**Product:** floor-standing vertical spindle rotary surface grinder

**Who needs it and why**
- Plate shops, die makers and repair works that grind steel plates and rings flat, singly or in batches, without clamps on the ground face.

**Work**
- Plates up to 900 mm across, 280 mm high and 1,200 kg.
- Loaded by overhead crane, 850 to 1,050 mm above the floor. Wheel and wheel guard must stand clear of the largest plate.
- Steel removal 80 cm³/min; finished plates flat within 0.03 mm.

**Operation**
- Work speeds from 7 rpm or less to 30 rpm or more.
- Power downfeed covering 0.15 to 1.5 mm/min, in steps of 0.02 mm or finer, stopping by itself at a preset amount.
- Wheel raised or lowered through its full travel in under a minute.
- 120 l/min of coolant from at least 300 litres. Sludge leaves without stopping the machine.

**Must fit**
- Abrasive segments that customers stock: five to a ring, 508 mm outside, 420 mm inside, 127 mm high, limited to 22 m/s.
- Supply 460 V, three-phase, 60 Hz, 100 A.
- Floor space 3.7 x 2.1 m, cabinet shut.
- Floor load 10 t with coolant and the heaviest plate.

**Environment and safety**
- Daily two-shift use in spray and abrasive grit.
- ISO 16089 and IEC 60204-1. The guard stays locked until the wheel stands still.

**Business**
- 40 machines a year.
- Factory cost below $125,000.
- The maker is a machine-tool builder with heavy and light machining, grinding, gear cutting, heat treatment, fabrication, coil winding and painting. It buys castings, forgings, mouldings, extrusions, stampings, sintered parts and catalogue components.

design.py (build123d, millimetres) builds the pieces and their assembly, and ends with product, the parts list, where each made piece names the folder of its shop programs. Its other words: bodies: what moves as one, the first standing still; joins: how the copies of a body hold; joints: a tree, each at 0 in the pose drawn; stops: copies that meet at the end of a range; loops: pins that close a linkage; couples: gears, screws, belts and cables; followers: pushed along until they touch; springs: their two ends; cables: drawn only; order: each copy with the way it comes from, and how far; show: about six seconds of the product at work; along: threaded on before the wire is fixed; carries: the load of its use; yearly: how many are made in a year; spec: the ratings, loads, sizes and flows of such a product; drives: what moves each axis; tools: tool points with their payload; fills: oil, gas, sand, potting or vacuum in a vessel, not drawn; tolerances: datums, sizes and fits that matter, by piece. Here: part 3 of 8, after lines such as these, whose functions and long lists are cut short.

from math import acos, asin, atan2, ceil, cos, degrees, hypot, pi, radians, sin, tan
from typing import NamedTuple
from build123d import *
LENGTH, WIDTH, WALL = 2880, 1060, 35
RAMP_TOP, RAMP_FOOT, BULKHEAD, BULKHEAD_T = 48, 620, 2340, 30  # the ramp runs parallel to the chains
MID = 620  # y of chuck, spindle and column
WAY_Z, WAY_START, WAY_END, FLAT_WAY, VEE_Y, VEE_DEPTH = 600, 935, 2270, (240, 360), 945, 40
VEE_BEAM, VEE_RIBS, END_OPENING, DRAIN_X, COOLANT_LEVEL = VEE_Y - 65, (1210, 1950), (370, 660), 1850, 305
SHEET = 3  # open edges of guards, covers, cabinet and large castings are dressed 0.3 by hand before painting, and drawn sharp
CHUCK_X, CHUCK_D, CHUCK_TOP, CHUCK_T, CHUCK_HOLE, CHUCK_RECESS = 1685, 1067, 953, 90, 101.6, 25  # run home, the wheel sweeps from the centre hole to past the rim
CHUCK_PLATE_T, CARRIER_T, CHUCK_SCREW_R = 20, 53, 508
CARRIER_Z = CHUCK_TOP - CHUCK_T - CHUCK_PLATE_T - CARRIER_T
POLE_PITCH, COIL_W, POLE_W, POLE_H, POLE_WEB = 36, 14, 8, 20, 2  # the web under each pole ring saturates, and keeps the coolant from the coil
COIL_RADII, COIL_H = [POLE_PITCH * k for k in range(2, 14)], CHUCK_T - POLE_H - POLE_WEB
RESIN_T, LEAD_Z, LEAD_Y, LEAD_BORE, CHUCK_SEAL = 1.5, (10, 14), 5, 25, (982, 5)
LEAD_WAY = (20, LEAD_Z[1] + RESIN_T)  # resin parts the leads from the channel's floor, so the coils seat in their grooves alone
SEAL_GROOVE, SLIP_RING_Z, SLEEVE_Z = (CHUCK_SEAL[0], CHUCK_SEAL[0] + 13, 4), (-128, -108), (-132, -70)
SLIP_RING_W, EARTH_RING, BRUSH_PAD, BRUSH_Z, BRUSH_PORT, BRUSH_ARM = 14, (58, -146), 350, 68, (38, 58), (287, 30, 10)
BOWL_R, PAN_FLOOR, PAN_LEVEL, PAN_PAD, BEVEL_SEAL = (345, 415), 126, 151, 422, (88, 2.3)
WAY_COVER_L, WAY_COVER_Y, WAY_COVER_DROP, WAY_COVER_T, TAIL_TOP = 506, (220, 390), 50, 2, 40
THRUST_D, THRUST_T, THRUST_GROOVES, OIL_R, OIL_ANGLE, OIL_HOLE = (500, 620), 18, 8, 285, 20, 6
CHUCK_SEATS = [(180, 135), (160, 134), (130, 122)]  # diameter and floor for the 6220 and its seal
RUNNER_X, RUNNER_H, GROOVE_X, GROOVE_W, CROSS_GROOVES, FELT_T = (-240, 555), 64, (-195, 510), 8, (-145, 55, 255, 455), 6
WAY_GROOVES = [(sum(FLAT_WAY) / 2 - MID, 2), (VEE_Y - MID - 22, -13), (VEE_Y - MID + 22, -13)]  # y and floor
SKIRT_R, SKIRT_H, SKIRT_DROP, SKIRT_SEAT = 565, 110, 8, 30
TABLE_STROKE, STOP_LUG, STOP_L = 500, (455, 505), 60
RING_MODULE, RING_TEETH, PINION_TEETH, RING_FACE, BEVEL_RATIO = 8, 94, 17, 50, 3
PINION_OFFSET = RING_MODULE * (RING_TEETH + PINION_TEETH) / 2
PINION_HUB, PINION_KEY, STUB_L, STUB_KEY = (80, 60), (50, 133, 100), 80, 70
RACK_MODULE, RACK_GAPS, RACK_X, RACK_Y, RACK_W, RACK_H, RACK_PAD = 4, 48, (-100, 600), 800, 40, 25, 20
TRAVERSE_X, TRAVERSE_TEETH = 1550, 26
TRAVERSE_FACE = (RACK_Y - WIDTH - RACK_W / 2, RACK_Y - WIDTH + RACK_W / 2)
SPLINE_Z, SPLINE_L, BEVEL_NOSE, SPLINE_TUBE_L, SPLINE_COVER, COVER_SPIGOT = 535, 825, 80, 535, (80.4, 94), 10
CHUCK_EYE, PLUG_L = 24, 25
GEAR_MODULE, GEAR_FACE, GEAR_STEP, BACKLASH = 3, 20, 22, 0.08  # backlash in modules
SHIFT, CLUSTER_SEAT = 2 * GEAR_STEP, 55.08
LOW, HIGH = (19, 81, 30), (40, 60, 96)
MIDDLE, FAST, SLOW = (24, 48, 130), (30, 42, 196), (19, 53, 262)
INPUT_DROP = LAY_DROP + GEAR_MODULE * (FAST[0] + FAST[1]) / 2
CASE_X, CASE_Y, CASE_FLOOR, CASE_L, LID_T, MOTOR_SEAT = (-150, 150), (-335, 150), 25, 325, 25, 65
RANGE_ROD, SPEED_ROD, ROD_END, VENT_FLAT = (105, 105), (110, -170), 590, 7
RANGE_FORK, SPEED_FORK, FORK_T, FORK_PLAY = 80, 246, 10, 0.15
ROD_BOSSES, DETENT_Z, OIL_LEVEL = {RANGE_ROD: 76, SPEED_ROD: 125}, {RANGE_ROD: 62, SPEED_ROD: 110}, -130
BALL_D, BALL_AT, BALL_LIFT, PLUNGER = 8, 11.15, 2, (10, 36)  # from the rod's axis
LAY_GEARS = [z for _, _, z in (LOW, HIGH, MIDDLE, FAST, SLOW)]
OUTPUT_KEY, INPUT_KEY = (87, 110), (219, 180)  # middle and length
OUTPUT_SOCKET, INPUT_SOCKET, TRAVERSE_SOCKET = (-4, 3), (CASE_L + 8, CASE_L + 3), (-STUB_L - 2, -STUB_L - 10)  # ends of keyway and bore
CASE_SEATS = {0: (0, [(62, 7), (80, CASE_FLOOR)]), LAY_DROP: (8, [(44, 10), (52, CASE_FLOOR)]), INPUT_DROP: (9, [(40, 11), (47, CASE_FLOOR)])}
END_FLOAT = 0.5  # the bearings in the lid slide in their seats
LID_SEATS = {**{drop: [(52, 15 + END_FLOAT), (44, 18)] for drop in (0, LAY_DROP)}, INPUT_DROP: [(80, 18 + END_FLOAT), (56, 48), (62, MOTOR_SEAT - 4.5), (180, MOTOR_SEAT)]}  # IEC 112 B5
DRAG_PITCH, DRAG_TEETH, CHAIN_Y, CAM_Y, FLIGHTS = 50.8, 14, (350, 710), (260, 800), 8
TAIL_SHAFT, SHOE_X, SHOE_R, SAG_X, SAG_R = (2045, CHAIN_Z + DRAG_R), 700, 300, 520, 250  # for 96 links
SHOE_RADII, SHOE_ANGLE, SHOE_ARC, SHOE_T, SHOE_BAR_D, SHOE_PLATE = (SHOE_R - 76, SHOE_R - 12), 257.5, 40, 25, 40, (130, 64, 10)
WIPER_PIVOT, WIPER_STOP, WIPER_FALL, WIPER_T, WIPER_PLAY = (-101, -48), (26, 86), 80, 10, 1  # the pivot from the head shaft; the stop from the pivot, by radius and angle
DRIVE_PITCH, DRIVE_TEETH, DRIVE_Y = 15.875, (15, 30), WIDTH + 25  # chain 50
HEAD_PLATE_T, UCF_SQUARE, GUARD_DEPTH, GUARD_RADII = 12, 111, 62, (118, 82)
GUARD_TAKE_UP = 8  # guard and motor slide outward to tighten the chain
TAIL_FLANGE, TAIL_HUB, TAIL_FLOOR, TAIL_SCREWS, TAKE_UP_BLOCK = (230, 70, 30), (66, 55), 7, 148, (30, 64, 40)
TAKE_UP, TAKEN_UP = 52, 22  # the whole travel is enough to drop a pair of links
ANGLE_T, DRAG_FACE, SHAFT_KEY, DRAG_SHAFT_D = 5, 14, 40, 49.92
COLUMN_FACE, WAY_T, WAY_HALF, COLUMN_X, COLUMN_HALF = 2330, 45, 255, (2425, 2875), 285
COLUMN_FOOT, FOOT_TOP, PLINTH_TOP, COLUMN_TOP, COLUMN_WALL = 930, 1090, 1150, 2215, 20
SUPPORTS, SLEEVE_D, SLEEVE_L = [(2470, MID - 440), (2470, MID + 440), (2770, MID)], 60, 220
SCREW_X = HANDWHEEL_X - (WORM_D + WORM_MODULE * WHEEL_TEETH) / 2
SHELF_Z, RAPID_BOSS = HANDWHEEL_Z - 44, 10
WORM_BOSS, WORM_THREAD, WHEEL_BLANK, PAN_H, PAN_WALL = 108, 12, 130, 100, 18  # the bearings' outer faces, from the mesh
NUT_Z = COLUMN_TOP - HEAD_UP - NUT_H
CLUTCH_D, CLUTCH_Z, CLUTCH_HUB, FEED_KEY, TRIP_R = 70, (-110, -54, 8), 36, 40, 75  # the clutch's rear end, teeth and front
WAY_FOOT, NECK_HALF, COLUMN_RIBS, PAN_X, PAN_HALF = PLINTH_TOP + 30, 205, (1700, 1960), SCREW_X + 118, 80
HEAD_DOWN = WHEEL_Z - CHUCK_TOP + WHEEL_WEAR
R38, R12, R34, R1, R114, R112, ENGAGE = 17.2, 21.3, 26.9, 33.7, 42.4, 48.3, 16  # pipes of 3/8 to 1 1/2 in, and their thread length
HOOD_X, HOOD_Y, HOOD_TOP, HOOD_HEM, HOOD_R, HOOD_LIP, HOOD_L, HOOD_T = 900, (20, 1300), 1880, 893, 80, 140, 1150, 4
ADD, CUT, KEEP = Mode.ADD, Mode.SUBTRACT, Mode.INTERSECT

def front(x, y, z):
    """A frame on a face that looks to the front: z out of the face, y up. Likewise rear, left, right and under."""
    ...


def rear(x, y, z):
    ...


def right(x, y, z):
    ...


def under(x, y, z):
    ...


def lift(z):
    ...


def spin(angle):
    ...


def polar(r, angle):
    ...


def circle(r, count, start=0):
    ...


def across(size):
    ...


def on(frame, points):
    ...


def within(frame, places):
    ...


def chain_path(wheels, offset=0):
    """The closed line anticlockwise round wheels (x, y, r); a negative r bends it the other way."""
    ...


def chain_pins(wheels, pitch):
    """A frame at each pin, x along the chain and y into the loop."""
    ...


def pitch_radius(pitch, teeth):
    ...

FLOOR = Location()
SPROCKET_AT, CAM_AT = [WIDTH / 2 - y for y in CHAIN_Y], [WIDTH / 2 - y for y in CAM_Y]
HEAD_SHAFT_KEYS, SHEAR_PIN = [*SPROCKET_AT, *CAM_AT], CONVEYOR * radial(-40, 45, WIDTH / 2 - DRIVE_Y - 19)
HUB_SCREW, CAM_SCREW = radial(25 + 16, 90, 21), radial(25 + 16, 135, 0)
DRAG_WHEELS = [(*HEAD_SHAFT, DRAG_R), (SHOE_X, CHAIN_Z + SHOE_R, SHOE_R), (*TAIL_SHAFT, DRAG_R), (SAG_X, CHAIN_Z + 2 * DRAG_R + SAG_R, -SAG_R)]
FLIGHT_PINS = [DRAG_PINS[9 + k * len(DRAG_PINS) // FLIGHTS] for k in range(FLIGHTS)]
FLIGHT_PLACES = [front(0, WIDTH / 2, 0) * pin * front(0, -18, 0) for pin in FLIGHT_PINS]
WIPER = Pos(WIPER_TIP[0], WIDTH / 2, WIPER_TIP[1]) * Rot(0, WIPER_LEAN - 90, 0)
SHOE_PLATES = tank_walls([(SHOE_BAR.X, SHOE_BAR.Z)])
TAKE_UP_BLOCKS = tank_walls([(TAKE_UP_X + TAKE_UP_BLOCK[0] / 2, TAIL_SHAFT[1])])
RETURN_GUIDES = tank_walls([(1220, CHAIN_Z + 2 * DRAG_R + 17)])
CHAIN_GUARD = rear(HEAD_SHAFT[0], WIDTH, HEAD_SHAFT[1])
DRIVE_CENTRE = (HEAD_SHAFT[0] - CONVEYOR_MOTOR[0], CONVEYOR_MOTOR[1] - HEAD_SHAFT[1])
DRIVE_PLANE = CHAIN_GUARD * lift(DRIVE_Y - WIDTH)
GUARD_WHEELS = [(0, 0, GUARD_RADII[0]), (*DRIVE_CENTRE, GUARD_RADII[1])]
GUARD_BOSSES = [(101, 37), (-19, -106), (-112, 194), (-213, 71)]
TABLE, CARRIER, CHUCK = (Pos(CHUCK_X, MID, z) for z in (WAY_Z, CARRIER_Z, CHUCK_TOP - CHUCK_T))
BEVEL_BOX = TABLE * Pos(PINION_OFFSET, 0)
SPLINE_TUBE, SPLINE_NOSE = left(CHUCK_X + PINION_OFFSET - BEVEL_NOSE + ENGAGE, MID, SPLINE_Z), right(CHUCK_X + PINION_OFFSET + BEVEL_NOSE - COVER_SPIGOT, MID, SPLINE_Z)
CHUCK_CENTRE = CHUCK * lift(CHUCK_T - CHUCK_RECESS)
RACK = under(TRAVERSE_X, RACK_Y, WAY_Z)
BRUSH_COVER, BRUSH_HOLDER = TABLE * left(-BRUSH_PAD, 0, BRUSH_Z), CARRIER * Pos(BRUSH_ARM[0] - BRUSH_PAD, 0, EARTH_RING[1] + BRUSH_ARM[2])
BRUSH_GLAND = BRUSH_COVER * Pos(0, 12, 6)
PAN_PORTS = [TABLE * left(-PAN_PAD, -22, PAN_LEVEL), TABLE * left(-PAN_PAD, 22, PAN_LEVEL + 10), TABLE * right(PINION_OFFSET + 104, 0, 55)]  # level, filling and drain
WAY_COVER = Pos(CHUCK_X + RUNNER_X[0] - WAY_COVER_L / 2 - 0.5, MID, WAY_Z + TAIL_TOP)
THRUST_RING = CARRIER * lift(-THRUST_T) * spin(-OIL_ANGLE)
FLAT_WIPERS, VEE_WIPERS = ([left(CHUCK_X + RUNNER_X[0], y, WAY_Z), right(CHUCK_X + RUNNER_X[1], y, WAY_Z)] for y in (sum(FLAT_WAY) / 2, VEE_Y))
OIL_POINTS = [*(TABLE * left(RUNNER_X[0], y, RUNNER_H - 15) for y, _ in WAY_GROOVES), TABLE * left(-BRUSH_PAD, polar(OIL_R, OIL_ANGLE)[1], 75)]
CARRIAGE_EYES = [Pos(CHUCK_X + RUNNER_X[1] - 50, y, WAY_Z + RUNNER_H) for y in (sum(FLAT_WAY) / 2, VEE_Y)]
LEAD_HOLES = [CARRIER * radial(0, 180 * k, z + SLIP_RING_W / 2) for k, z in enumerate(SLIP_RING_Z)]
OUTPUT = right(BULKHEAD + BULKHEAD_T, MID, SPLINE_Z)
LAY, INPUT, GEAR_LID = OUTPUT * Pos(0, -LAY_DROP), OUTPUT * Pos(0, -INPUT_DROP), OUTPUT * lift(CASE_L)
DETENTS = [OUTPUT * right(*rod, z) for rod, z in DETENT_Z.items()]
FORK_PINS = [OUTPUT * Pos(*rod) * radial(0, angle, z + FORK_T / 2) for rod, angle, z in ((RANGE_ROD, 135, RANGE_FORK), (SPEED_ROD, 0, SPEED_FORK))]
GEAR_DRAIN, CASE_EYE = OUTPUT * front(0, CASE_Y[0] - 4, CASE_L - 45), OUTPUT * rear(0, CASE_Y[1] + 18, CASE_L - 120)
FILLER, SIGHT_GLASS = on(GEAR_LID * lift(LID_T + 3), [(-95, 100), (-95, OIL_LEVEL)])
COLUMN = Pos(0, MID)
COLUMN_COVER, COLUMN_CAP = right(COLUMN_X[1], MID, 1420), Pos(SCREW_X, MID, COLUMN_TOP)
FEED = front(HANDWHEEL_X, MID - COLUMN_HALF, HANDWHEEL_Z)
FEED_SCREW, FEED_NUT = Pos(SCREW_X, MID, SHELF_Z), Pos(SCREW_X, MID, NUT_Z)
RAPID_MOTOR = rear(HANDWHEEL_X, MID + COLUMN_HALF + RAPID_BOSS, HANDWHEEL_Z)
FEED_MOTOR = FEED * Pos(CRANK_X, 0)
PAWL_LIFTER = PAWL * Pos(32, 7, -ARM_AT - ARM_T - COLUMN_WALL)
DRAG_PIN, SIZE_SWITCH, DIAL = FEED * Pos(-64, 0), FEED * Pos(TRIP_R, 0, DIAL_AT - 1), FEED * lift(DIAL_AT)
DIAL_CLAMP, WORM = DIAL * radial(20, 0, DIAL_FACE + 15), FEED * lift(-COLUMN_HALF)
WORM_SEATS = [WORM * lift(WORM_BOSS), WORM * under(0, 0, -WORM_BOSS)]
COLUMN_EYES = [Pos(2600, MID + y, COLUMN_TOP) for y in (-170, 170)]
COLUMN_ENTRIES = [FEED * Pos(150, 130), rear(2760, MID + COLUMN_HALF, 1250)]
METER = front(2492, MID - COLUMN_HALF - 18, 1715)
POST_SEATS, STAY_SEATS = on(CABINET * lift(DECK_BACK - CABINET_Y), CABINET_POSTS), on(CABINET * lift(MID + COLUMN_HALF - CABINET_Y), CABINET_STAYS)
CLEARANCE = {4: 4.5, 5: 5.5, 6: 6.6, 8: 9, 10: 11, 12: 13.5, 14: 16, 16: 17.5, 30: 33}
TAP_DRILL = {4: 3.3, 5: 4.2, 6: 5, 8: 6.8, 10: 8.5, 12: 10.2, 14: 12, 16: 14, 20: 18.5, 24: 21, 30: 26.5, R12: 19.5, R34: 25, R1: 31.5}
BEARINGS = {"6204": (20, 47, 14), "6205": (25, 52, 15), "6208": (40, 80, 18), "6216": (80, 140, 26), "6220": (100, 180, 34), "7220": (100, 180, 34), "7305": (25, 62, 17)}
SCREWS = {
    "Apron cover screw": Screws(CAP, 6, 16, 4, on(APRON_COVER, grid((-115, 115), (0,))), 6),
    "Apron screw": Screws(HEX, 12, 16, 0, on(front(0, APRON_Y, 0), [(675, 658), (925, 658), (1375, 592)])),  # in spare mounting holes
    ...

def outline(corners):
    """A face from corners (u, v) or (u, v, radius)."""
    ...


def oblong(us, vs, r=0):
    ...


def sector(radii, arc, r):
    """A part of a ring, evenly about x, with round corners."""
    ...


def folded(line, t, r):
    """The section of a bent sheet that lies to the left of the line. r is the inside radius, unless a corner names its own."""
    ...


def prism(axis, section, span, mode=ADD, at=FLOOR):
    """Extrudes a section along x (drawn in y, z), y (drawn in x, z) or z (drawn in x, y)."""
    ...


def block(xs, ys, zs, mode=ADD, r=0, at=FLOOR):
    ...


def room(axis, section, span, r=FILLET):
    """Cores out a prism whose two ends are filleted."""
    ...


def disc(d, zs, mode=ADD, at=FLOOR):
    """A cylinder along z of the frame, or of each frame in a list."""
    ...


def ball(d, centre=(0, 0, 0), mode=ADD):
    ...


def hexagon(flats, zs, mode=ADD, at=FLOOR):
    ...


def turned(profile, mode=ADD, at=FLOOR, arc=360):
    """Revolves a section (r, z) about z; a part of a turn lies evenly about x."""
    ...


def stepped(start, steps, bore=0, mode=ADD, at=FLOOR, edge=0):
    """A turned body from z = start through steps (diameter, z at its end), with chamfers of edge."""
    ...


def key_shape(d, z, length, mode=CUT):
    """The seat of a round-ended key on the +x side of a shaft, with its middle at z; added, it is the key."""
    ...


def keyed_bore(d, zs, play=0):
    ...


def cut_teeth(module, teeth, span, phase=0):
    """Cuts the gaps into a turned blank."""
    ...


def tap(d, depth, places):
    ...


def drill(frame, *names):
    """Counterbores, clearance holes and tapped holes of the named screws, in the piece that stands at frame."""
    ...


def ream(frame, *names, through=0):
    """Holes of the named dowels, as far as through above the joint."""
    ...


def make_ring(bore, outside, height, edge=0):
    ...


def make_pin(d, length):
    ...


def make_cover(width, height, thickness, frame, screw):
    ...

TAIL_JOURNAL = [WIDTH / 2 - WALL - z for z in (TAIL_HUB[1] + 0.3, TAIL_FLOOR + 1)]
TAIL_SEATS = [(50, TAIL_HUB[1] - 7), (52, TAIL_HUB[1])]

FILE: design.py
def make_tail_shaft():
    shoulder, end = TAIL_JOURNAL
    with BuildPart() as p:
        stepped(-end, [(39.95, -shoulder), (DRAG_SHAFT_D, shoulder), (39.95, end)], edge=1)
        for z in SPROCKET_AT:
            key_shape(50, z, SHAFT_KEY)
    return p.part


def make_tail_bearing():  # blind toward the wall, packed with grease and shut by a lip seal
    length, width, thick = TAIL_FLANGE
    with BuildPart() as p:
        with BuildSketch():
            RectangleRounded(length, width, 20)
            with GridLocations(TAIL_SCREWS, 0, 2, 1):
                SlotCenterToCenter(TAKE_UP, CLEARANCE[12], mode=CUT)
        extrude(amount=thick)
        disc(TAIL_HUB[0], (thick, TAIL_HUB[1]))
        stepped(TAIL_FLOOR, TAIL_SEATS, mode=CUT)
    return p.part


def make_tension_block():
    with BuildPart() as p:
        block(across(TAKE_UP_BLOCK[0]), across(TAKE_UP_BLOCK[1]), (0, TAKE_UP_BLOCK[2]))
        drill(TAKE_UP_BLOCKS[0], "Tension block screw", "Tension screw")
    return p.part


def make_sprocket(pitch, teeth, roller, width, link, hub, bore):
    """The shroud at each side of the teeth clears the chain's plates, link high, as ISO 606 asks. hub: diameter, from, to."""
    r = pitch_radius(pitch, teeth)
    with BuildPart() as p:
        with BuildSketch(Plane.XY.offset(-width / 2)):
            Circle(r + link / 2 - 2)
            with PolarLocations(r, teeth):
                Circle(roller / 2, mode=CUT)
                Polygon((-roller / 4, 0), (link, -link * 1.1), (link, link * 1.1), align=None, mode=CUT)
        extrude(amount=width)
        disc(int(pitch / tan(pi / teeth) - 1.04 * link - 0.76), across(width + 10))
        disc(hub[0], hub[1:])
        disc(bore, hub[1:], CUT)
    return p.part


def make_drag_sprocket():
    with BuildPart() as p:
        add(make_sprocket(DRAG_PITCH, DRAG_TEETH, 16.1, DRAG_FACE, 24, (85, -30, 30), 50))
        keyed_bore(50, across(60))
        disc(10, (-20, 5), CUT, HUB_SCREW)
    return p.part


def make_large_sprocket():
    with BuildPart() as p:
        add(make_sprocket(DRIVE_PITCH, DRIVE_TEETH[1], 10.2, 8.7, 15, (80, -13, 30), 50))
        disc(6, (-1, 81), CUT, within(DRIVE_PLANE * spin(180), [SHEAR_PIN]))
    return p.part


def make_small_sprocket():
    with BuildPart() as p:
        add(make_sprocket(DRIVE_PITCH, DRIVE_TEETH[0], 10.2, 8.7, 15, (50, -13, 27), 25))
        keyed_bore(25, (-13, 27))
    return p.part


def make_chain(wheels, pitch, roller, inner, plate, link, lugs=()):
    """A roller chain, its rollers seated in the sprockets' gaps; the plates of each side are one band"""
    pins = chain_pins(wheels, pitch)
    path, sprockets = chain_path(wheels), [(Vector(x, y), r) for x, y, r in wheels if 0 < r < SHOE_R]
    free = [at for at in pins if all((at.position - centre).length > r + link for centre, r in sprockets)]
    gaps = [centre - gap for centre, r in sprockets for gap in circle(r, round(pi / asin(pitch / 2 / r)))]
    seated = [Pos(gap) for gap in gaps if path.distance_to(gap) < 0.01]
    with BuildPart() as p:
        with BuildSketch(mode=Mode.PRIVATE) as side:
            add(Face(chain_path(wheels, link * 0.35), [chain_path(wheels, -link * 0.35)]))
            with Locations(*pins):
                Circle(link / 2)
            for at in lugs:
                add(outline(oblong(across(36), (-18, 0))).moved(at))
        plates = [Solid.extrude(side.sketch.face().moved(lift(z)), (0, 0, plate)) for z in (-inner / 2 - plate, inner / 2)]
        rollers = [Solid.make_cylinder(roller / 2, inner, Plane(at * lift(-inner / 2))) for at in free + seated]
        add(plates + rollers + [Solid.make_box(36, 7, inner, Plane(at * Pos(-18, -18, -inner / 2))) for at in lugs])
        if lugs:
            disc(6, (-8, 0), CUT, [at * front(0, -18, 0) for at in lugs])
    return p.part


def make_drag_chain():
    return make_chain(DRAG_WHEELS, DRAG_PITCH, 15.9, 16, 4, 24, FLIGHT_PINS)


def make_drive_chain():
    small, large = (pitch_radius(DRIVE_PITCH, teeth) for teeth in DRIVE_TEETH)
    return make_chain([(0, 0, large), (*DRIVE_CENTRE, small)], DRIVE_PITCH, 10, 9.5, 3, 15)


def make_flight():
    with BuildPart() as p:
        prism("y", [(14, 0), (-21, 0), (-21, 35), (ANGLE_T - 21, 35), (ANGLE_T - 21, ANGLE_T), (14, ANGLE_T)], across(936))
        drill(FLIGHT_PLACES[0], "Flight screw")
    return p.part


def make_return_guide():
    with BuildPart() as p:
        prism("x", [(0, 0), (0, 50), (-ANGLE_T, 50), (-ANGLE_T, ANGLE_T), (-50, ANGLE_T), (-50, 0)], across(1360))
        drill(RETURN_GUIDES[0], "Return guide screw")
    return p.part


def make_hold_down_shoe():  # bears on a chain's plates all through the bend at the ramp's foot
    with BuildPart() as p:
        prism("z", sector(SHOE_RADII, SHOE_ARC, 25), (0, SHOE_T))
        disc(SHOE_BAR_D + 0.2, (0, SHOE_T), CUT, Pos(sum(SHOE_RADII) / 2, 0))
    return p.part


def make_shoe_bar():
    return make_pin(SHOE_BAR_D, WIDTH - 2 * WALL - 6)


def make_shoe_plate():  # welded to the bar in place, to the tank's width as cast
    with BuildPart() as p:
        add(make_cover(*SHOE_PLATE, SHOE_PLATES[0], "Shoe screw"))
        disc(SHOE_BAR_D + 0.2, (0, SHOE_PLATE[2]), CUT)
    return p.part


def make_wiper_cam():
    with BuildPart() as p:
        block(across(140), across(140), across(40), r=8, at=spin(45))
        keyed_bore(50, across(40))
        turned([(0, -20), (5, -20), (5, 3.7), (CLEARANCE[10] / 2, 4), (CLEARANCE[10] / 2, 30), (0, 30)], CUT, CAM_SCREW)
    return p.part


def make_wiper_arm():
    """The wiper hangs with the arm's heel on the stop screw; each flight swings it outward, so that the blade sweeps the flight's face from root to tip."""
    with BuildPart() as p:
        prism("z", [(-79, 81, 4), (-108, 16, 4), (-8, -24, 20), (30, -12, 4), (30, -3.8, 2), (14, -3.8, 3), (14, 8, 10)], (0, WIPER_T))
        disc(12.2, (0, WIPER_T), CUT)
    return p.part


def make_wiper_bar():
    with BuildPart() as p:
        block(across(50), across(WIDTH - 2 * WALL + 2 * WIPER_PLAY), (0, WIPER_T))
        drill(WIPER, "Wiper blade screw")
    return p.part


def make_wiper_blade():
    with BuildPart() as p:
        block((-92, 8), across(900), (0, 6))
        drill(WIPER * lift(10), "Wiper blade screw")
    return p.part


GUARD_SLOT = oblong((-GUARD_TAKE_UP - CLEARANCE[10] / 2, CLEARANCE[10] / 2), across(CLEARANCE[10]), CLEARANCE[10] / 2)
GUARD_SLOTS = [at * spin(degrees(atan2(*DRIVE_CENTRE[::-1]))) for at in within(CHAIN_GUARD, SCREWS["Chain guard screw"].places)]


def chain_guard_casting():
    with BuildPart() as p:
        prism("z", Face(chain_path(GUARD_WHEELS)), (0, GUARD_DEPTH))
        fillet(p.edges().group_by(Axis.Z)[0], 5)
        prism("z", [(-340, -80, 15), (-60, -80), (-230, 72), (-340, 72, 15)], (0, 12))  # foot
        room("z", Face(chain_path(GUARD_WHEELS, -8)), (8, GUARD_DEPTH + 10), 4)
        disc(20, (8, GUARD_DEPTH), at=on(FLOOR, GUARD_BOSSES))
        disc(56 + 2 * GUARD_TAKE_UP, (0, 8), CUT)
        for at in GUARD_SLOTS:
            prism("z", GUARD_SLOT, (0, 12), CUT, at)
    return p.part


def make_chain_guard():
    with BuildPart() as p:
        add(chain_guard_casting())
        drill(CHAIN_GUARD, "Guard lid screw")
    return p.part


def make_chain_guard_lid():
    with BuildPart() as p:
        prism("z", Face(chain_path(GUARD_WHEELS, 3)), (0, 10))
        disc(30, (0, 10), CUT, Pos(*DRIVE_CENTRE))
        drill(CHAIN_GUARD * lift(GUARD_DEPTH), "Guard lid screw", "Conveyor motor screw")
    return p.part

# ---------------------------------------------------------------- table and chuck
def carriage_casting():
    end, vee, flat = HOOD_X + HOOD_T - CHUCK_X, VEE_Y - MID, [y - MID for y in FLAT_WAY]
    top, seat, spigot = CARRIER_Z - WAY_Z - 4, CARRIER_Z - WAY_Z - THRUST_T, (THRUST_D[0] + 0.08) / 2
    with BuildPart() as p:
        turned([(0, 20), (BOWL_R[0], 20), (BOWL_R[0], PAN_FLOOR - 18, 10), (BOWL_R[1], PAN_FLOOR - 18, 20), (BOWL_R[1], top, 4), (0, top)])
        prism("z", [(280, -100), (PINION_OFFSET + 100, -100, 100), (PINION_OFFSET + 100, 100, 100), (280, 100)], (20, top))
        block((-PAN_PAD, -400), across(90), (PAN_FLOOR + 2, top - 5))
        block((PINION_OFFSET, PINION_OFFSET + 104), across(40), (20, 75))
        block((PINION_OFFSET - 70, PINION_OFFSET + 70), across(210), (0, 40), r=15)
        # runners, and the deck between them with the rack's pad and the stop lug
        block(RUNNER_X, flat, (0, RUNNER_H))
        prism("x", [(vee - 55, 3), (vee - VEE_DEPTH - 3, 3), (vee - 6, 6 - VEE_DEPTH), (vee + 6, 6 - VEE_DEPTH), (vee + VEE_DEPTH + 3, 3), (vee + 55, 3),
                    (vee + 55, RUNNER_H), (vee - 55, RUNNER_H)], RUNNER_X)
        block((RUNNER_X[0] + 10, RUNNER_X[1] - 10), (flat[1], vee - 55), (20, 40))
        block(RACK_X, across(RACK_W + 10), (-2 * RACK_PAD, 0), at=TABLE.inverse() * RACK)
        block(STOP_LUG, (flat[1] + 5, flat[1] + 40), (-60, 20))
        # the tail that carries the hood; slings and oil lines pass through its ribs
        block((end, RUNNER_X[0] + 20), across(490), (20, TAIL_TOP))
        block((-BRUSH_PAD, -310), across(84), (20, PAN_FLOOR - 10))
        prism("y", [(end, 20), (end + 60, 20), (end + 60, 40), (end + 24, 40, 8), (end + 24, 345, 4), (end, 345)], across(490))
        for y in (-170, 150):
            prism("y", [(end, 40), (-330, 40), (-330, 100), (-590, 130, 100), (end + 24, 320), (end, 320)], (y, y + 20))
        disc(50, across(400), CUT, front(end + 196, 0, 85))
        prism("x", oblong(across(96), (20, PAN_FLOOR - 12), 6), (end, -BRUSH_PAD), CUT)  # way of the brushes and the oil lines
        disc(40, (0, -BRUSH_PAD - end), CUT, TABLE.inverse() * OIL_POINTS[3])  # lets the drill through
        # oil pan round the thrust ring's seat, with its sump round the pinion
        turned([(310, PAN_FLOOR, 8), (397, PAN_FLOOR, 8), (397, top), (310, top)], CUT)
        prism("z", [(320, -84, 10), (PINION_OFFSET + 84, -84, 84), (PINION_OFFSET + 84, 84, 84), (320, 84, 10)], (42, top), CUT)
        # brush chamber with its weep hole and port, seats of seal and bearing, spigot, rib for the oil way
        turned([(0, 20), (8, 20), (8, 38), (300, 38, 10), (300, 110, 10), (57, 110), (57, seat), (120, seat), (120, 135, 10),
                (235, 135, 10), (235, seat + 8), (spigot, seat + 8), (spigot, seat), (310, seat), (310, top), (0, top)], CUT)
        for d, floor in CHUCK_SEATS:
            disc(d, (floor, seat), CUT)
        disc(80, (0, 42), CUT, Pos(PINION_OFFSET, 0))
        block(*map(across, BRUSH_PORT), (-65, 0), CUT, 6, TABLE.inverse() * BRUSH_COVER)
        block(across(30), (-45, 40), (-98, 0), r=6, at=TABLE.inverse() * OIL_POINTS[3])
    return p.part


CARRIAGE_SCREWS = ("Rack screw", "Bevel box screw", "Brush cover screw", "Hood screw", "Flat wiper screw", "Vee wiper screw", "Way cover screw")
OIL_WAYS = [*((at, TAP_DRILL[8], GROOVE_X[0] + 12 - RUNNER_X[0]) for at in OIL_POINTS[:3]), (OIL_POINTS[3], TAP_DRILL[8], round(BRUSH_PAD - 1 - polar(OIL_R, OIL_ANGLE)[0])),  # mouth, drill and depth
            *((TABLE * under(GROOVE_X[0] + 8, y, z), OIL_HOLE, RUNNER_H - 15 - z) for y, z in WAY_GROOVES), (THRUST_RING * Pos(-OIL_R, 0), 9, 103), (TABLE * rear(0, BOWL_R[1], PAN_LEVEL + OIL_HOLE / 2), OIL_HOLE, 22)]
OIL_GROOVES = [*((oblong(GROOVE_X, (y - GROOVE_W / 2, y + GROOVE_W / 2), GROOVE_W / 2), z) for y, z in WAY_GROOVES),  # outline and floor
               *((oblong((x - GROOVE_W / 2, x + GROOVE_W / 2), (y - 45, y + 45), GROOVE_W / 2), z) for y, z in WAY_GROOVES[:1] for x in CROSS_GROOVES)]


def make_carriage():
    with BuildPart() as p:
        add(carriage_casting())
        for groove, floor in OIL_GROOVES:
            prism("z", groove, (-VEE_DEPTH, floor), CUT)
        for at, d, depth in OIL_WAYS:
            disc(d, (-depth, 0), CUT, TABLE.inverse() * at)
        tap(8, 12, within(TABLE, OIL_POINTS))
        tap(16, 30, within(TABLE, CARRIAGE_EYES))
        disc(R12, (-28, 0), CUT, within(TABLE, PAN_PORTS))
        disc(BEVEL_SEAL[0], (0, BEVEL_SEAL[1]), CUT, Pos(PINION_OFFSET, 0))
        drill(TABLE, *CARRIAGE_SCREWS)
        ream(TABLE, "Rack dowel", "Thrust ring dowel")
    return p.part


def make_way_cover():
    """It roofs the bare way from the runner's end to the hood's, and sheds the slurry beside it."""
    inner, outer = WAY_COVER_Y
    with BuildPart() as p:
        prism("x", folded([(inner, 0), (outer, 0), (outer, -WAY_COVER_DROP)], WAY_COVER_T, WAY_COVER_T), across(WAY_COVER_L))
        for end in across(WAY_COVER_L):  # clear of the carriage's bowl
            prism("z", [(end - 34, inner), (end + 34, inner), (end, inner + 34)], (0, WAY_COVER_T), CUT)
        drill(WAY_COVER, "Way cover screw")
    return p.part


def way_wiper(vee, thickness, clear):
    """Felt or its retainer, which stands clear of the way."""
    edge = [(-55, 3 + clear), (-VEE_DEPTH - 3, 3 + clear), (0, clear - VEE_DEPTH, 4), (VEE_DEPTH + 3, 3 + clear), (55, 3 + clear)] if vee else [(-60, clear), (60, clear)]
    with BuildPart() as p:
        prism("z", edge + [(edge[-1][0], 30, 4), (edge[0][0], 30, 4)], (0, thickness))
        drill(*((VEE_WIPERS[0], "Vee wiper screw") if vee else (FLAT_WIPERS[0], "Flat wiper screw")))
    return p.part


def make_flat_wiper():
    return way_wiper(False, FELT_T, -0.5)


def make_flat_retainer():
    return way_wiper(False, 2, 2)


def make_vee_wiper():
    return way_wiper(True, FELT_T, -0.5)


def make_vee_retainer():
    return way_wiper(True, 2, 3)


def make_rack():
    pitch, root, tip = pi * RACK_MODULE, RACK_H - 1.25 * RACK_MODULE, RACK_H + RACK_MODULE
    foot, crest = (pitch / 4 + (RACK_H - z) * tan(radians(20)) for z in (root, tip))
    teeth = [(pitch * (k - 2.5) + dx, z) for k in range(RACK_GAPS - 1) for dx, z in ((-foot, root), (-crest, tip), (crest, tip), (foot, root))]
    with BuildPart() as p:
        prism("y", [(RACK_X[0], 0), (RACK_X[0], root), *teeth, (RACK_X[1], root), (RACK_X[1], 0)], across(RACK_W))
        drill(RACK, "Rack screw")
        ream(RACK, "Rack dowel", through=root)
    return p.part


def make_traverse_pinion():
    with BuildPart() as p:
        stepped(TRAVERSE_FACE[0], [(RACK_MODULE * (TRAVERSE_TEETH + 2), TRAVERSE_FACE[1]), (60, VEE_BEAM - 0.2 - WIDTH), (44.95, -0.2)], edge=1)
        cut_teeth(RACK_MODULE, TRAVERSE_TEETH, TRAVERSE_FACE, 90)
        keyed_bore(25, (TRAVERSE_SOCKET[0], 0))
        disc(25, (TRAVERSE_SOCKET[1], 0), CUT)
    return p.part


def make_bevel_box():
    shaft = right(0, 0, SPLINE_Z - WAY_Z)
    with BuildPart() as p:
        block(across(140), across(210), (-14, 0), r=15)
        block(across(140), across(124), (-130, -14), r=15)
        disc(80, (0, 60))
        disc(80, across(2 * BEVEL_NOSE), at=shaft)
        stepped(-BEVEL_NOSE, [(R112, ENGAGE - BEVEL_NOSE), (35.1, BEVEL_NOSE)], mode=CUT, at=shaft)
        disc(50.1, (-52, 60), CUT)
        drill(BEVEL_BOX, "Bevel box screw")
    return p.part


def make_bevel_output():
    with BuildPart() as p:
        stepped(-47, [(50, 60), (58, 138 - PINION_HUB[1]), (50.04, 188)])
        key_shape(*PINION_KEY)
    return p.part


def make_spline_shaft():  # 6 x 28 x 35
    with BuildPart() as p:
        stepped(-SPLINE_L, [(28, -STUB_L - 45), (35, -STUB_L), (25.02, 0)])
        with BuildSketch(Plane.XY.offset(-SPLINE_L)):
            with PolarLocations(0, 3, 90):
                Rectangle(36, 7)
            Circle(17.5, mode=KEEP)
        extrude(amount=SPLINE_L - STUB_L - 45)
        key_shape(25, -STUB_L / 2, STUB_KEY)
    return p.part


def make_spline_tube():  # keeps the sludge from the spline's free end
    return make_pipe("Spline tube")


def make_pipe_cap():
    with BuildPart() as p:
        turned([(R112 / 2, -ENGAGE), (30, -ENGAGE), (30, -9), (28, -9), (28, 8, 5), (0, 8), (0, 3), (R112 / 2 - 3, 3), (R112 / 2 - 3, 0), (R112 / 2, 0)])
    return p.part


def make_spline_cover():  # a spiral of steel band on the bevel box's nose and the bulkhead's spigot, which opens as the table runs out
    return make_ring(*SPLINE_COVER, BULKHEAD - SPLINE_NOSE.position.X)


def make_chuck_pinion():
    with BuildPart() as p:
        stepped(-PINION_HUB[1], [(PINION_HUB[0], 0), (RING_MODULE * (PINION_TEETH + 2), RING_FACE)], PINION_KEY[0], edge=1)
        cut_teeth(RING_MODULE, PINION_TEETH, (0, RING_FACE))
        keyed_bore(PINION_KEY[0], (-PINION_HUB[1], RING_FACE))
    return p.part


def make_ring_gear():
    with BuildPart() as p:
        stepped(-RING_FACE, [(RING_MODULE * (RING_TEETH + 2), 0)], 650, edge=1)
        cut_teeth(RING_MODULE, RING_TEETH, (-RING_FACE, 0))
        drill(CARRIER, "Ring gear screw")
    return p.part


THRUST_GROOVE = oblong((THRUST_D[0] / 2 + 6, THRUST_D[1] / 2 - 6), across(GROOVE_W), GROOVE_W / 2)


def make_thrust_ring():
    with BuildPart() as p:
        stepped(0, [(THRUST_D[1], THRUST_T)], THRUST_D[0], edge=1)
        stepped(THRUST_T - 2, [(2 * OIL_R + GROOVE_W, THRUST_T)], 2 * OIL_R - GROOVE_W, CUT)
        for k in range(THRUST_GROOVES):
            prism("z", THRUST_GROOVE, (THRUST_T - 2, THRUST_T), CUT, spin(360 * k / THRUST_GROOVES))
        disc(OIL_HOLE, (0, THRUST_T), CUT, Pos(-OIL_R, 0))
        ream(THRUST_RING, "Thrust ring dowel", through=THRUST_T)
    return p.part


CARRIER_POCKETS = [oblong(span, (24, CARRIER_T + 20), 10) for span in ((80, 230), (380, 475))]


def make_chuck_carrier():
    with BuildPart() as p:
        stepped(EARTH_RING[1], [(EARTH_RING[0], SLEEVE_Z[0]), (60.08, SLEEVE_Z[1]), (100.02, -21), (120, 0), (1052, CARRIER_T)], edge=1.5)
        stepped(-6, [(649.85, 0)], 630)  # the ring gear's spigot
        for pocket in CARRIER_POCKETS:
            turned(pocket, CUT)
        disc(LEAD_BORE, (EARTH_RING[1], CARRIER_T), CUT)
        disc(6, (0, 40), CUT, within(CARRIER, LEAD_HOLES))
        drill(CARRIER, "Ring gear screw", "Chuck screw")
        ream(CARRIER, "Chuck dowel", through=CHUCK_PLATE_T + CARRIER_T)
    return p.part


def make_chuck_plate():  # laid on the carrier with liquid gasket
    with BuildPart() as p:
        stepped(-CHUCK_PLATE_T, [(CHUCK_D - 7, 0)], LEAD_BORE)
        drill(CHUCK, "Chuck screw")
        ream(CHUCK, "Chuck dowel", through=CHUCK_PLATE_T)
    return p.part


LEAD_CHANNEL = oblong((-LEAD_WAY[0] / 2, COIL_RADII[-1]), across(LEAD_WAY[0]), LEAD_WAY[0] / 2)
POLE_RUNNER = oblong((-COIL_RADII[-1] - 2, 2 - COIL_RADII[0]), across(POLE_W), POLE_W / 2)


def make_chuck_body():
    with BuildPart() as p:
        stepped(0, [(CHUCK_D + 6, CHUCK_T - SKIRT_DROP - SKIRT_SEAT), (CHUCK_D, CHUCK_T)], edge=2)
        disc(CHUCK_HOLE, (CHUCK_T - CHUCK_RECESS, CHUCK_T), CUT)
        tap(CHUCK_EYE, 36, within(CHUCK, [CHUCK_CENTRE]))  # for an eye bolt
        for r in COIL_RADII:
            stepped(0, [(2 * r + COIL_W, COIL_H)], 2 * r - COIL_W, CUT)
        add(make_pole_filling(), mode=CUT)
        stepped(0, [SEAL_GROOVE[1:]], SEAL_GROOVE[0], CUT)
        prism("z", LEAD_CHANNEL, (0, LEAD_WAY[1]), CUT)
        drill(CHUCK, "Chuck screw")
        ream(CHUCK, "Chuck dowel")
    return p.part


def make_chuck_winding():  # one wire: a coil for each groove, neighbours wound against each other
    width = COIL_W - 2 * RESIN_T
    with BuildPart() as p:
        block((COIL_RADII[0], COIL_RADII[-1]), (-LEAD_Y - 2, 2 - LEAD_Y), LEAD_Z)
        for r in COIL_RADII:
            stepped(LEAD_Z[1], [(2 * r + width, COIL_H)], 2 * r - width)
    return p.part


def make_chuck_potting():
    with BuildPart() as p:
        prism("z", LEAD_CHANNEL, (1, LEAD_WAY[1]))
        for r in COIL_RADII:
            stepped(1, [(2 * r + COIL_W, COIL_H)], 2 * r - COIL_W)
        add(make_chuck_winding(), mode=CUT)
        for y in (-LEAD_Y, LEAD_Y):
            block((0, COIL_RADII[-1] + 4), (y - 2, y + 2), LEAD_Z, CUT)  # the leads lie here
        block(across(2 * LEAD_BORE), across(LEAD_WAY[0]), (0, LEAD_WAY[1]), CUT)
    return p.part


def make_pole_filling():  # parts the poles; it is poured along the runner and ground with the face
    with BuildPart() as p:
        prism("z", POLE_RUNNER, (CHUCK_T - POLE_H, CHUCK_T))
        for r in COIL_RADII:
            stepped(CHUCK_T - POLE_H, [(2 * r + POLE_W, CHUCK_T)], 2 * r - POLE_W)
    return p.part


def make_chuck_skirt():
    bore = CHUCK_D / 2 - 0.04
    with BuildPart() as p:
        turned([(bore, 0), (SKIRT_R, 0, 6), (SKIRT_R, -SKIRT_H), (SKIRT_R - 8, -SKIRT_H), (SKIRT_R - 8, -SKIRT_SEAT), (bore + 1, -SKIRT_SEAT), (bore, 1 - SKIRT_SEAT)])
    return p.part


def make_slip_ring_sleeve():
    with BuildPart() as p:
        stepped(SLEEVE_Z[0], [(76.08, SLIP_RING_Z[1] + SLIP_RING_W), (84, SLEEVE_Z[1])], 60, edge=1)
        disc(6, (0, 40), CUT, within(CARRIER, LEAD_HOLES))
    return p.part


def make_slip_ring():
    return make_ring(76, 90, SLIP_RING_W, 0.5)


def make_brush_cover():  # with its arm and the brushes it is drawn out toward the hood's end, above the carriage's tail
    with BuildPart() as p:
        add(make_cover(80, 76, 6, BRUSH_COVER, "Brush cover screw"))
        tap(20, 10, within(BRUSH_COVER, [BRUSH_GLAND]))
    return p.part


def make_brush_arm():
    length, width, thick = BRUSH_ARM
    with BuildPart() as p:
        block((-length, 0), across(width), (-thick, 0))
        drill(BRUSH_HOLDER, "Brush holder screw")
    return p.part


def make_brush_holder():
    axis = (BRUSH_HOLDER.inverse() * CARRIER).position
    with BuildPart() as p:
        prism("y", [(-47, 0), (0, 0), (0, -10), (12, -10), (12, 40), (-12, 40), (-12, 5), (-47, 5)], across(24))
        for d, z in (*((90, z) for z in SLIP_RING_Z), EARTH_RING):  # the lowest brush earths the chuck
            block((12, axis.X - d / 2), across(12), (axis.Z + z + 2, axis.Z + z + SLIP_RING_W - 2))
        drill(BRUSH_HOLDER, "Brush holder screw")
    return p.part


# ---------------------------------------------------------------- change gearbox
def gear_case_casting():
    with BuildPart() as p:
        block(CASE_X, CASE_Y, (0, CASE_L), r=30)
        block(across(356), CASE_Y, (0, 20), r=14)
        disc(40, (-24, 0), at=within(OUTPUT, [GEAR_DRAIN, CASE_EYE]))
        room("z", oblong((CASE_X[0] + 18, CASE_X[1] - 18), (CASE_Y[0] + 14, CASE_Y[1] - 14), 16), (CASE_FLOOR, CASE_L + 10), 5)
        for (x, y), top in ROD_BOSSES.items():
            prism("z", [(x - 17, y - 17, 17), (CASE_X[1] - 10, y - 17), (CASE_X[1] - 10, y + 17), (x - 17, y + 17, 17)], (CASE_FLOOR, top))
        disc(62, (0, CASE_FLOOR), CUT)
    return p.part


def make_gear_case():
    with BuildPart() as p:
        add(gear_case_casting())
        for drop, seat in CASE_SEATS.items():
            stepped(*seat, mode=CUT, at=Pos(0, -drop))
        for rod, top in ROD_BOSSES.items():
            disc(16, (8, top), CUT, Pos(*rod))
        disc(12, (0, 50), CUT, within(OUTPUT, DETENTS))
        tap(R12, 22, within(OUTPUT, [GEAR_DRAIN]))
        tap(12, 20, within(OUTPUT, [CASE_EYE]))
        drill(OUTPUT, "Gear case screw", "Gear lid screw")
        ream(OUTPUT, "Gear case dowel", "Gear lid dowel", through=20)
    return p.part


def gear_lid_casting():
    with BuildPart() as p:
        block(CASE_X, CASE_Y, (0, LID_T), r=30)
        turned([(0, LID_T), (76, LID_T), (70, LID_T + 6), (70, MOTOR_SEAT - 22, 6), (125, MOTOR_SEAT - 22, 3), (125, MOTOR_SEAT), (0, MOTOR_SEAT)], at=Pos(0, -INPUT_DROP))
        disc(36, (-3, 0), at=within(GEAR_LID, [FILLER, SIGHT_GLASS]))
        disc(48, (0, MOTOR_SEAT), CUT, Pos(0, -INPUT_DROP))
    return p.part


def make_gear_lid():  # closed with liquid gasket
    with BuildPart() as p:
        add(gear_lid_casting())
        for drop, seat in LID_SEATS.items():
            stepped(0, seat, mode=CUT, at=Pos(0, -drop))
        for rod in ROD_BOSSES:
            stepped(0, [(12, LID_T - 6), (22, LID_T)], mode=CUT, at=Pos(*rod))
        tap(R12, LID_T + 6, within(GEAR_LID, [FILLER, SIGHT_GLASS]))
        disc(12, (-24, 0), CUT, within(GEAR_LID, SCREWS["Chuck motor screw"].places))
        drill(GEAR_LID, "Gear lid screw")
        ream(GEAR_LID, "Gear lid dowel", through=LID_T)
    return p.part


def make_output_shaft():
    with BuildPart() as p:
        stepped(-STUB_L, [(40.01, CASE_FLOOR), (46, CASE_FLOOR + 4), (34.92, CASE_L), (25.01, CASE_L + 15)], edge=1)
        keyed_bore(25, (-STUB_L, OUTPUT_SOCKET[0]))
        disc(25, (-STUB_L, OUTPUT_SOCKET[1]), CUT)
        key_shape(35, *OUTPUT_KEY)
    return p.part


def make_layshaft():
    with BuildPart() as p:
        stepped(10, [(25.01, CASE_FLOOR), (33, LOW[2]), (30.02, CASE_L), (25.01, CASE_L + 15)], edge=1)
        for z in LAY_GEARS:
            key_shape(30, z + GEAR_FACE / 2, GEAR_FACE - 2)
    return p.part


def make_long_spacer():
    return make_ring(30.2, 38, HIGH[2] - LOW[2] - GEAR_FACE, 0.5)


def make_short_spacer():
    return make_ring(30.2, 38, MIDDLE[2] - HIGH[2] - GEAR_FACE, 0.5)


def make_end_spacer():
    length = CASE_L - SLOW[2] - GEAR_FACE - END_FLOAT
    with BuildPart() as p:
        stepped(0, [(38, length - 3), (33, length)], 30.2, edge=0.3)
    return p.part


def make_input_shaft():
    end = CASE_L + MOTOR_SEAT - 5
    with BuildPart() as p:
        stepped(11, [(20.01, CASE_FLOOR), (24.94, CASE_L - 12), (46, CASE_L), (40.01, end)], edge=1)
        keyed_bore(28, (INPUT_SOCKET[0], end))
        disc(28, (INPUT_SOCKET[1], end), CUT)
        key_shape(25, *INPUT_KEY)
    return p.part


def change_gear(teeth, driver, bore, before=(), after=(), slides=False):
    """A driver has a tooth toward the next shaft, a driven gear a gap toward the last. before and after are the steps of its hub;
    a sliding gear carries the others of its cluster there."""
    start = before[-1][1] if before else 0
    with BuildPart() as p:
        stepped(0, [*before, (GEAR_MODULE * (teeth + 2), start + GEAR_FACE), *after], bore, edge=1)
        cut_teeth(GEAR_MODULE, teeth, (start, start + GEAR_FACE), 90 if driver else 180 / teeth - 90)
        if slides or not after:
            keyed_bore(bore, (0, 100), 0.06 * slides)
    return p.part


def make_low_pinion():
    return change_gear(LOW[0], True, 30)


def make_low_wheel():
    return change_gear(LOW[1], False, 55, after=[(70, GEAR_STEP)])


def make_high_pinion():
    return change_gear(HIGH[0], True, 30)


def make_high_wheel():
    groove = RANGE_FORK - LOW[2]
    return change_gear(HIGH[1], False, 35, [(CLUSTER_SEAT, GEAR_STEP)], [(60, groove - FORK_PLAY), (48, groove + FORK_T + FORK_PLAY), (60, groove + FORK_T + 6)], True)


def make_middle_pinion():
    return change_gear(MIDDLE[0], True, 40, after=[(50, GEAR_STEP)])


def make_middle_wheel():
    return change_gear(MIDDLE[1], False, 30)


def make_fast_pinion():
    return change_gear(FAST[0], True, 40, after=[(48, GEAR_STEP)])


def make_fast_wheel():
    return change_gear(FAST[1], False, 30)


def make_slow_pinion():
    groove = SPEED_FORK - FAST[2] + GEAR_STEP
    return change_gear(SLOW[0], True, 25, [(40.05, SHIFT)], [(48, groove - FORK_PLAY), (37.94, groove + FORK_T + FORK_PLAY), (36.05, groove + FORK_T + FORK_PLAY + 8)], True)


def make_slow_wheel():
    return change_gear(SLOW[1], False, 30)


def make_range_fork():
    jaw = [(164, 15, 13), (130, 15, 30), (40, 34, 40), (-5, 34, 2), (-5, 24.2, 2), (24.2, 24.2, 24.2)]
    with BuildPart() as p:
        prism("z", jaw + [(u, -v, r) for u, v, r in jaw[::-1]], (0, FORK_T), at=spin(45))
        disc(16, (0, FORK_T), CUT, Pos(*RANGE_ROD))
        disc(4, across(40), CUT, within(OUTPUT * lift(RANGE_FORK), FORK_PINS[:1]))
    return p.part


def make_speed_fork():
    with BuildPart() as p:
        prism("z", [(-24, -24, 24), (125, -24, 30), (125, 103, 14), (95, 103, 14), (95, 24, 12), (-24, 24, 24)], (0, FORK_T))
        disc(38, (0, FORK_T), CUT)
        disc(16, (0, FORK_T), CUT, Pos(SPEED_ROD[0], SPEED_ROD[1] + INPUT_DROP))
        disc(4, across(40), CUT, within(INPUT * lift(SPEED_FORK), FORK_PINS[1:]))
    return p.part


def make_fork_collar():
    return make_ring(36, 48, 8, 0.5)


def shift_rod(rod, stations):
    with BuildPart() as p:
        stepped(8 - min(stations), [(15.95, CASE_L - max(stations)), (11.95, ROD_END - 15), (7.7, ROD_END - 12), (10, ROD_END)], edge=0.5)
        for z in (DETENT_Z[rod] - s for s in stations):
            turned([(8, z - 2.5), (6.5, z), (8, z + 2.5)], CUT)
        block((-8, -VENT_FLAT), across(16), (0, ROD_BOSSES[rod] - min(stations) + 3), CUT)  # lets the oil out of the blind guide
        disc(4, across(20), CUT, within(OUTPUT * Pos(*rod), FORK_PINS))
    return p.part


def make_range_rod():
    return shift_rod(RANGE_ROD, (0, SHIFT))


def make_speed_rod():
    return shift_rod(SPEED_ROD, (-SHIFT, 0, SHIFT))


def make_ball_knob():
    with BuildPart() as p:
        ball(35, (0, 0, 14))
        disc(30, (-5, 0), CUT)
        disc(10, (0, 16), CUT)
    return p.part


def make_ball_plunger():
    r = BALL_D / 2 + 0.05
    with BuildPart() as p:
        disc(12, PLUNGER)
        turned([(0, BALL_AT - r), (r, BALL_AT - r, r), (r, BALL_AT + BALL_LIFT + r), (0, BALL_AT + BALL_LIFT + r)], CUT)
        hexagon(6, (PLUNGER[1] - 5, PLUNGER[1]), CUT)
    return p.part


def make_plunger_ball():
    with BuildPart() as p:
        ball(BALL_D, (0, 0, BALL_AT))
    return p.part


# ---------------------------------------------------------------- column and feed
def column_casting():
    x0, x1 = COLUMN_X
    neck, w = COLUMN_FACE + WAY_T, COLUMN_WALL
    half, throat, reach = COLUMN_HALF - w, NECK_HALF - w, SCREW_X + 70
    with BuildPart() as p:
        prism("y", [(x0, FOOT_TOP), (x1, FOOT_TOP), (x1, COLUMN_TOP, 130), (x0, COLUMN_TOP)], across(2 * COLUMN_HALF))
        fillet([e for e in p.edges() if abs(e.center().Y) > 1 and e.center().X > x0 + 1 and e.center().Z > FOOT_TOP + 1], 25)
        block((x0 - 40, x1), across(740), (COLUMN_FOOT, PLINTH_TOP), r=40)
        block((COLUMN_FACE + 20, x0), across(2 * NECK_HALF), (WAY_FOOT, COLUMN_TOP))
        block((COLUMN_FACE, neck - 0.04), across(2 * WAY_HALF - 0.04), (WAY_FOOT, COLUMN_TOP))
        for side in (-1, 1):
            block((SUPPORTS[0][0] - 70, SUPPORTS[0][0] + 70), (side * 250, side * (SUPPORTS[1][1] - MID + 70)), (COLUMN_FOOT, FOOT_TOP), r=70)
        block((-65, 65), (-90, 85), (-20, 0), r=10, at=COLUMN.inverse() * METER)
        disc(200, (-RAPID_BOSS, 0), at=COLUMN.inverse() * RAPID_MOTOR)
        # inside: the room, the rear foot, two ring ribs, and the feed screw's shelf with the worm's grease pan
        room("y", [(x0 + w, FOOT_TOP - w), (x1 - w, FOOT_TOP - w), (x1 - w, COLUMN_TOP - w, 130 - w), (x0 + w, COLUMN_TOP - w, 16)], across(2 * half), 12)
        room("z", oblong((x0 - 40 + w, x1 - w), across(740 - 2 * w), 20), (COLUMN_FOOT - w, PLINTH_TOP - w), 10)
        room("y", oblong((neck, x0 + 3 * w), (WAY_FOOT + w, COLUMN_TOP - w), 16), across(2 * throat), 12)
        disc(124, (COLUMN_FOOT, FOOT_TOP), at=Pos(SUPPORTS[2][0], 0))
        block((SUPPORTS[2][0], x1 - 10), across(36), (COLUMN_FOOT, FOOT_TOP))
        block((SUPPORTS[2][0] - 8, SUPPORTS[2][0] + 8), across(740 - w), (COLUMN_FOOT, FOOT_TOP))
        rib = [(neck - 10, 68), (reach, 68, 16), (reach, half - 45, 40), (x1 - 65, half - 45, 40)]
        rim = [(x1 - 12, half + 8), (x0 + 10, half + 8), (x0 + 10, throat + 10), (neck - 10, throat + 10)]
        for z in COLUMN_RIBS:
            prism("z", rim + rib + [(u, -v, *r) for u, v, *r in (rim + rib)[::-1]], (z - 8, z + 8))
        shelf = [(PAN_X + PAN_WALL, PAN_HALF + 40, 20), (x0 + 70, half + 8), *rim[1:]]
        prism("z", shelf + [(u, -v, *r) for u, v, *r in shelf[::-1]], (SHELF_Z - 40, SHELF_Z))
        block((neck - 30, PAN_X + PAN_WALL), across(2 * (PAN_HALF + PAN_WALL)), (SHELF_Z, SHELF_Z + PAN_H), r=20)
        block(across(88), (-70, 44), across(2 * WORM_BOSS), r=20, at=COLUMN.inverse() * WORM)
        room("z", oblong((neck + 4, PAN_X), across(2 * PAN_HALF), 8), (SHELF_Z, SHELF_Z + PAN_H + 10), 5)
        disc(64, (-w - 20, 0), at=within(COLUMN, COLUMN_EYES))
        # way of the feed nut, and cored openings
        block((COLUMN_FACE, neck), across(120), (NUT_Z - HEAD_DOWN, COLUMN_TOP), CUT)
        block((COLUMN_FACE - 20, reach), across(136), (COLUMN_TOP - 2 * w, COLUMN_TOP), CUT, 16)
        block(across(260), across(440), (-w, 0), CUT, 30, COLUMN.inverse() * COLUMN_COVER)
        disc(84, (-w, 0), CUT, COLUMN.inverse() * FEED_MOTOR)
        disc(110, (-w - RAPID_BOSS, 0), CUT, COLUMN.inverse() * RAPID_MOTOR)
        disc(32, (COLUMN_FOOT, FOOT_TOP), CUT, on(COLUMN.inverse(), SUPPORTS))
    return p.part


COLUMN_SCREWS = ("Column cover screw", "Column cap screw", "Feed box screw", "Rapid motor screw", "Feed motor screw", "Head switch screw", "Rear guard screw",
                 "Meter screw", "Control screw", "Clutch screw", "Worm cover screw", "Counter screw")
COLUMN_BORES = [(FEED_SCREW, 50, 40), (RAPID_MOTOR, 130, 4),  # mouth, diameter, depth; IEC 90 B5
                (FEED, CLUTCH_D, COLUMN_WALL), (FEED, 54, COLUMN_HALF + WORM_BOSS), *((at, *BEARINGS["7305"][1:]) for at in WORM_SEATS)]

def make_column():
    with BuildPart() as p:
        add(column_casting())
        for at, d, depth in COLUMN_BORES:
            disc(d, (-depth, 0), CUT, COLUMN.inverse() * at)
        disc(SLEEVE_D, (COLUMN_FOOT, FOOT_TOP), CUT, on(COLUMN.inverse(), SUPPORTS))
        disc(16, (-COLUMN_WALL, 0), CUT, within(COLUMN, STAY_SEATS))
        disc(25, (-COLUMN_WALL, 0), CUT, within(COLUMN, COLUMN_ENTRIES))
        disc(10, (-1, COLUMN_WALL), CUT, within(COLUMN, [PAWL_LIFTER, DRAG_PIN * lift(-COLUMN_WALL)]))
        disc(24, (-COLUMN_WALL - 20, 0), CUT, within(COLUMN, COLUMN_EYES))  # for eye bolts
        drill(COLUMN, *COLUMN_SCREWS)
    return p.part


def make_column_sleeve():  # M60x2; its bolt clamps it to the deck, and its locknut to the column
    crest, root = SLEEVE_D / 2, SLEEVE_D / 2 - 1.5
    with BuildPart() as p:
        turned([(0, 0), (root, 0), (crest, 1.5), (crest, SLEEVE_L - 28), (root, SLEEVE_L - 28), (root, SLEEVE_L), (0, SLEEVE_L)])
        hexagon(65, (SLEEVE_L - 24, SLEEVE_L))
        disc(CLEARANCE[30], (0, SLEEVE_L), CUT)
    return p.part


def make_column_cover():
    return make_cover(330, 490, SHEET, COLUMN_COVER, "Column cover screw")
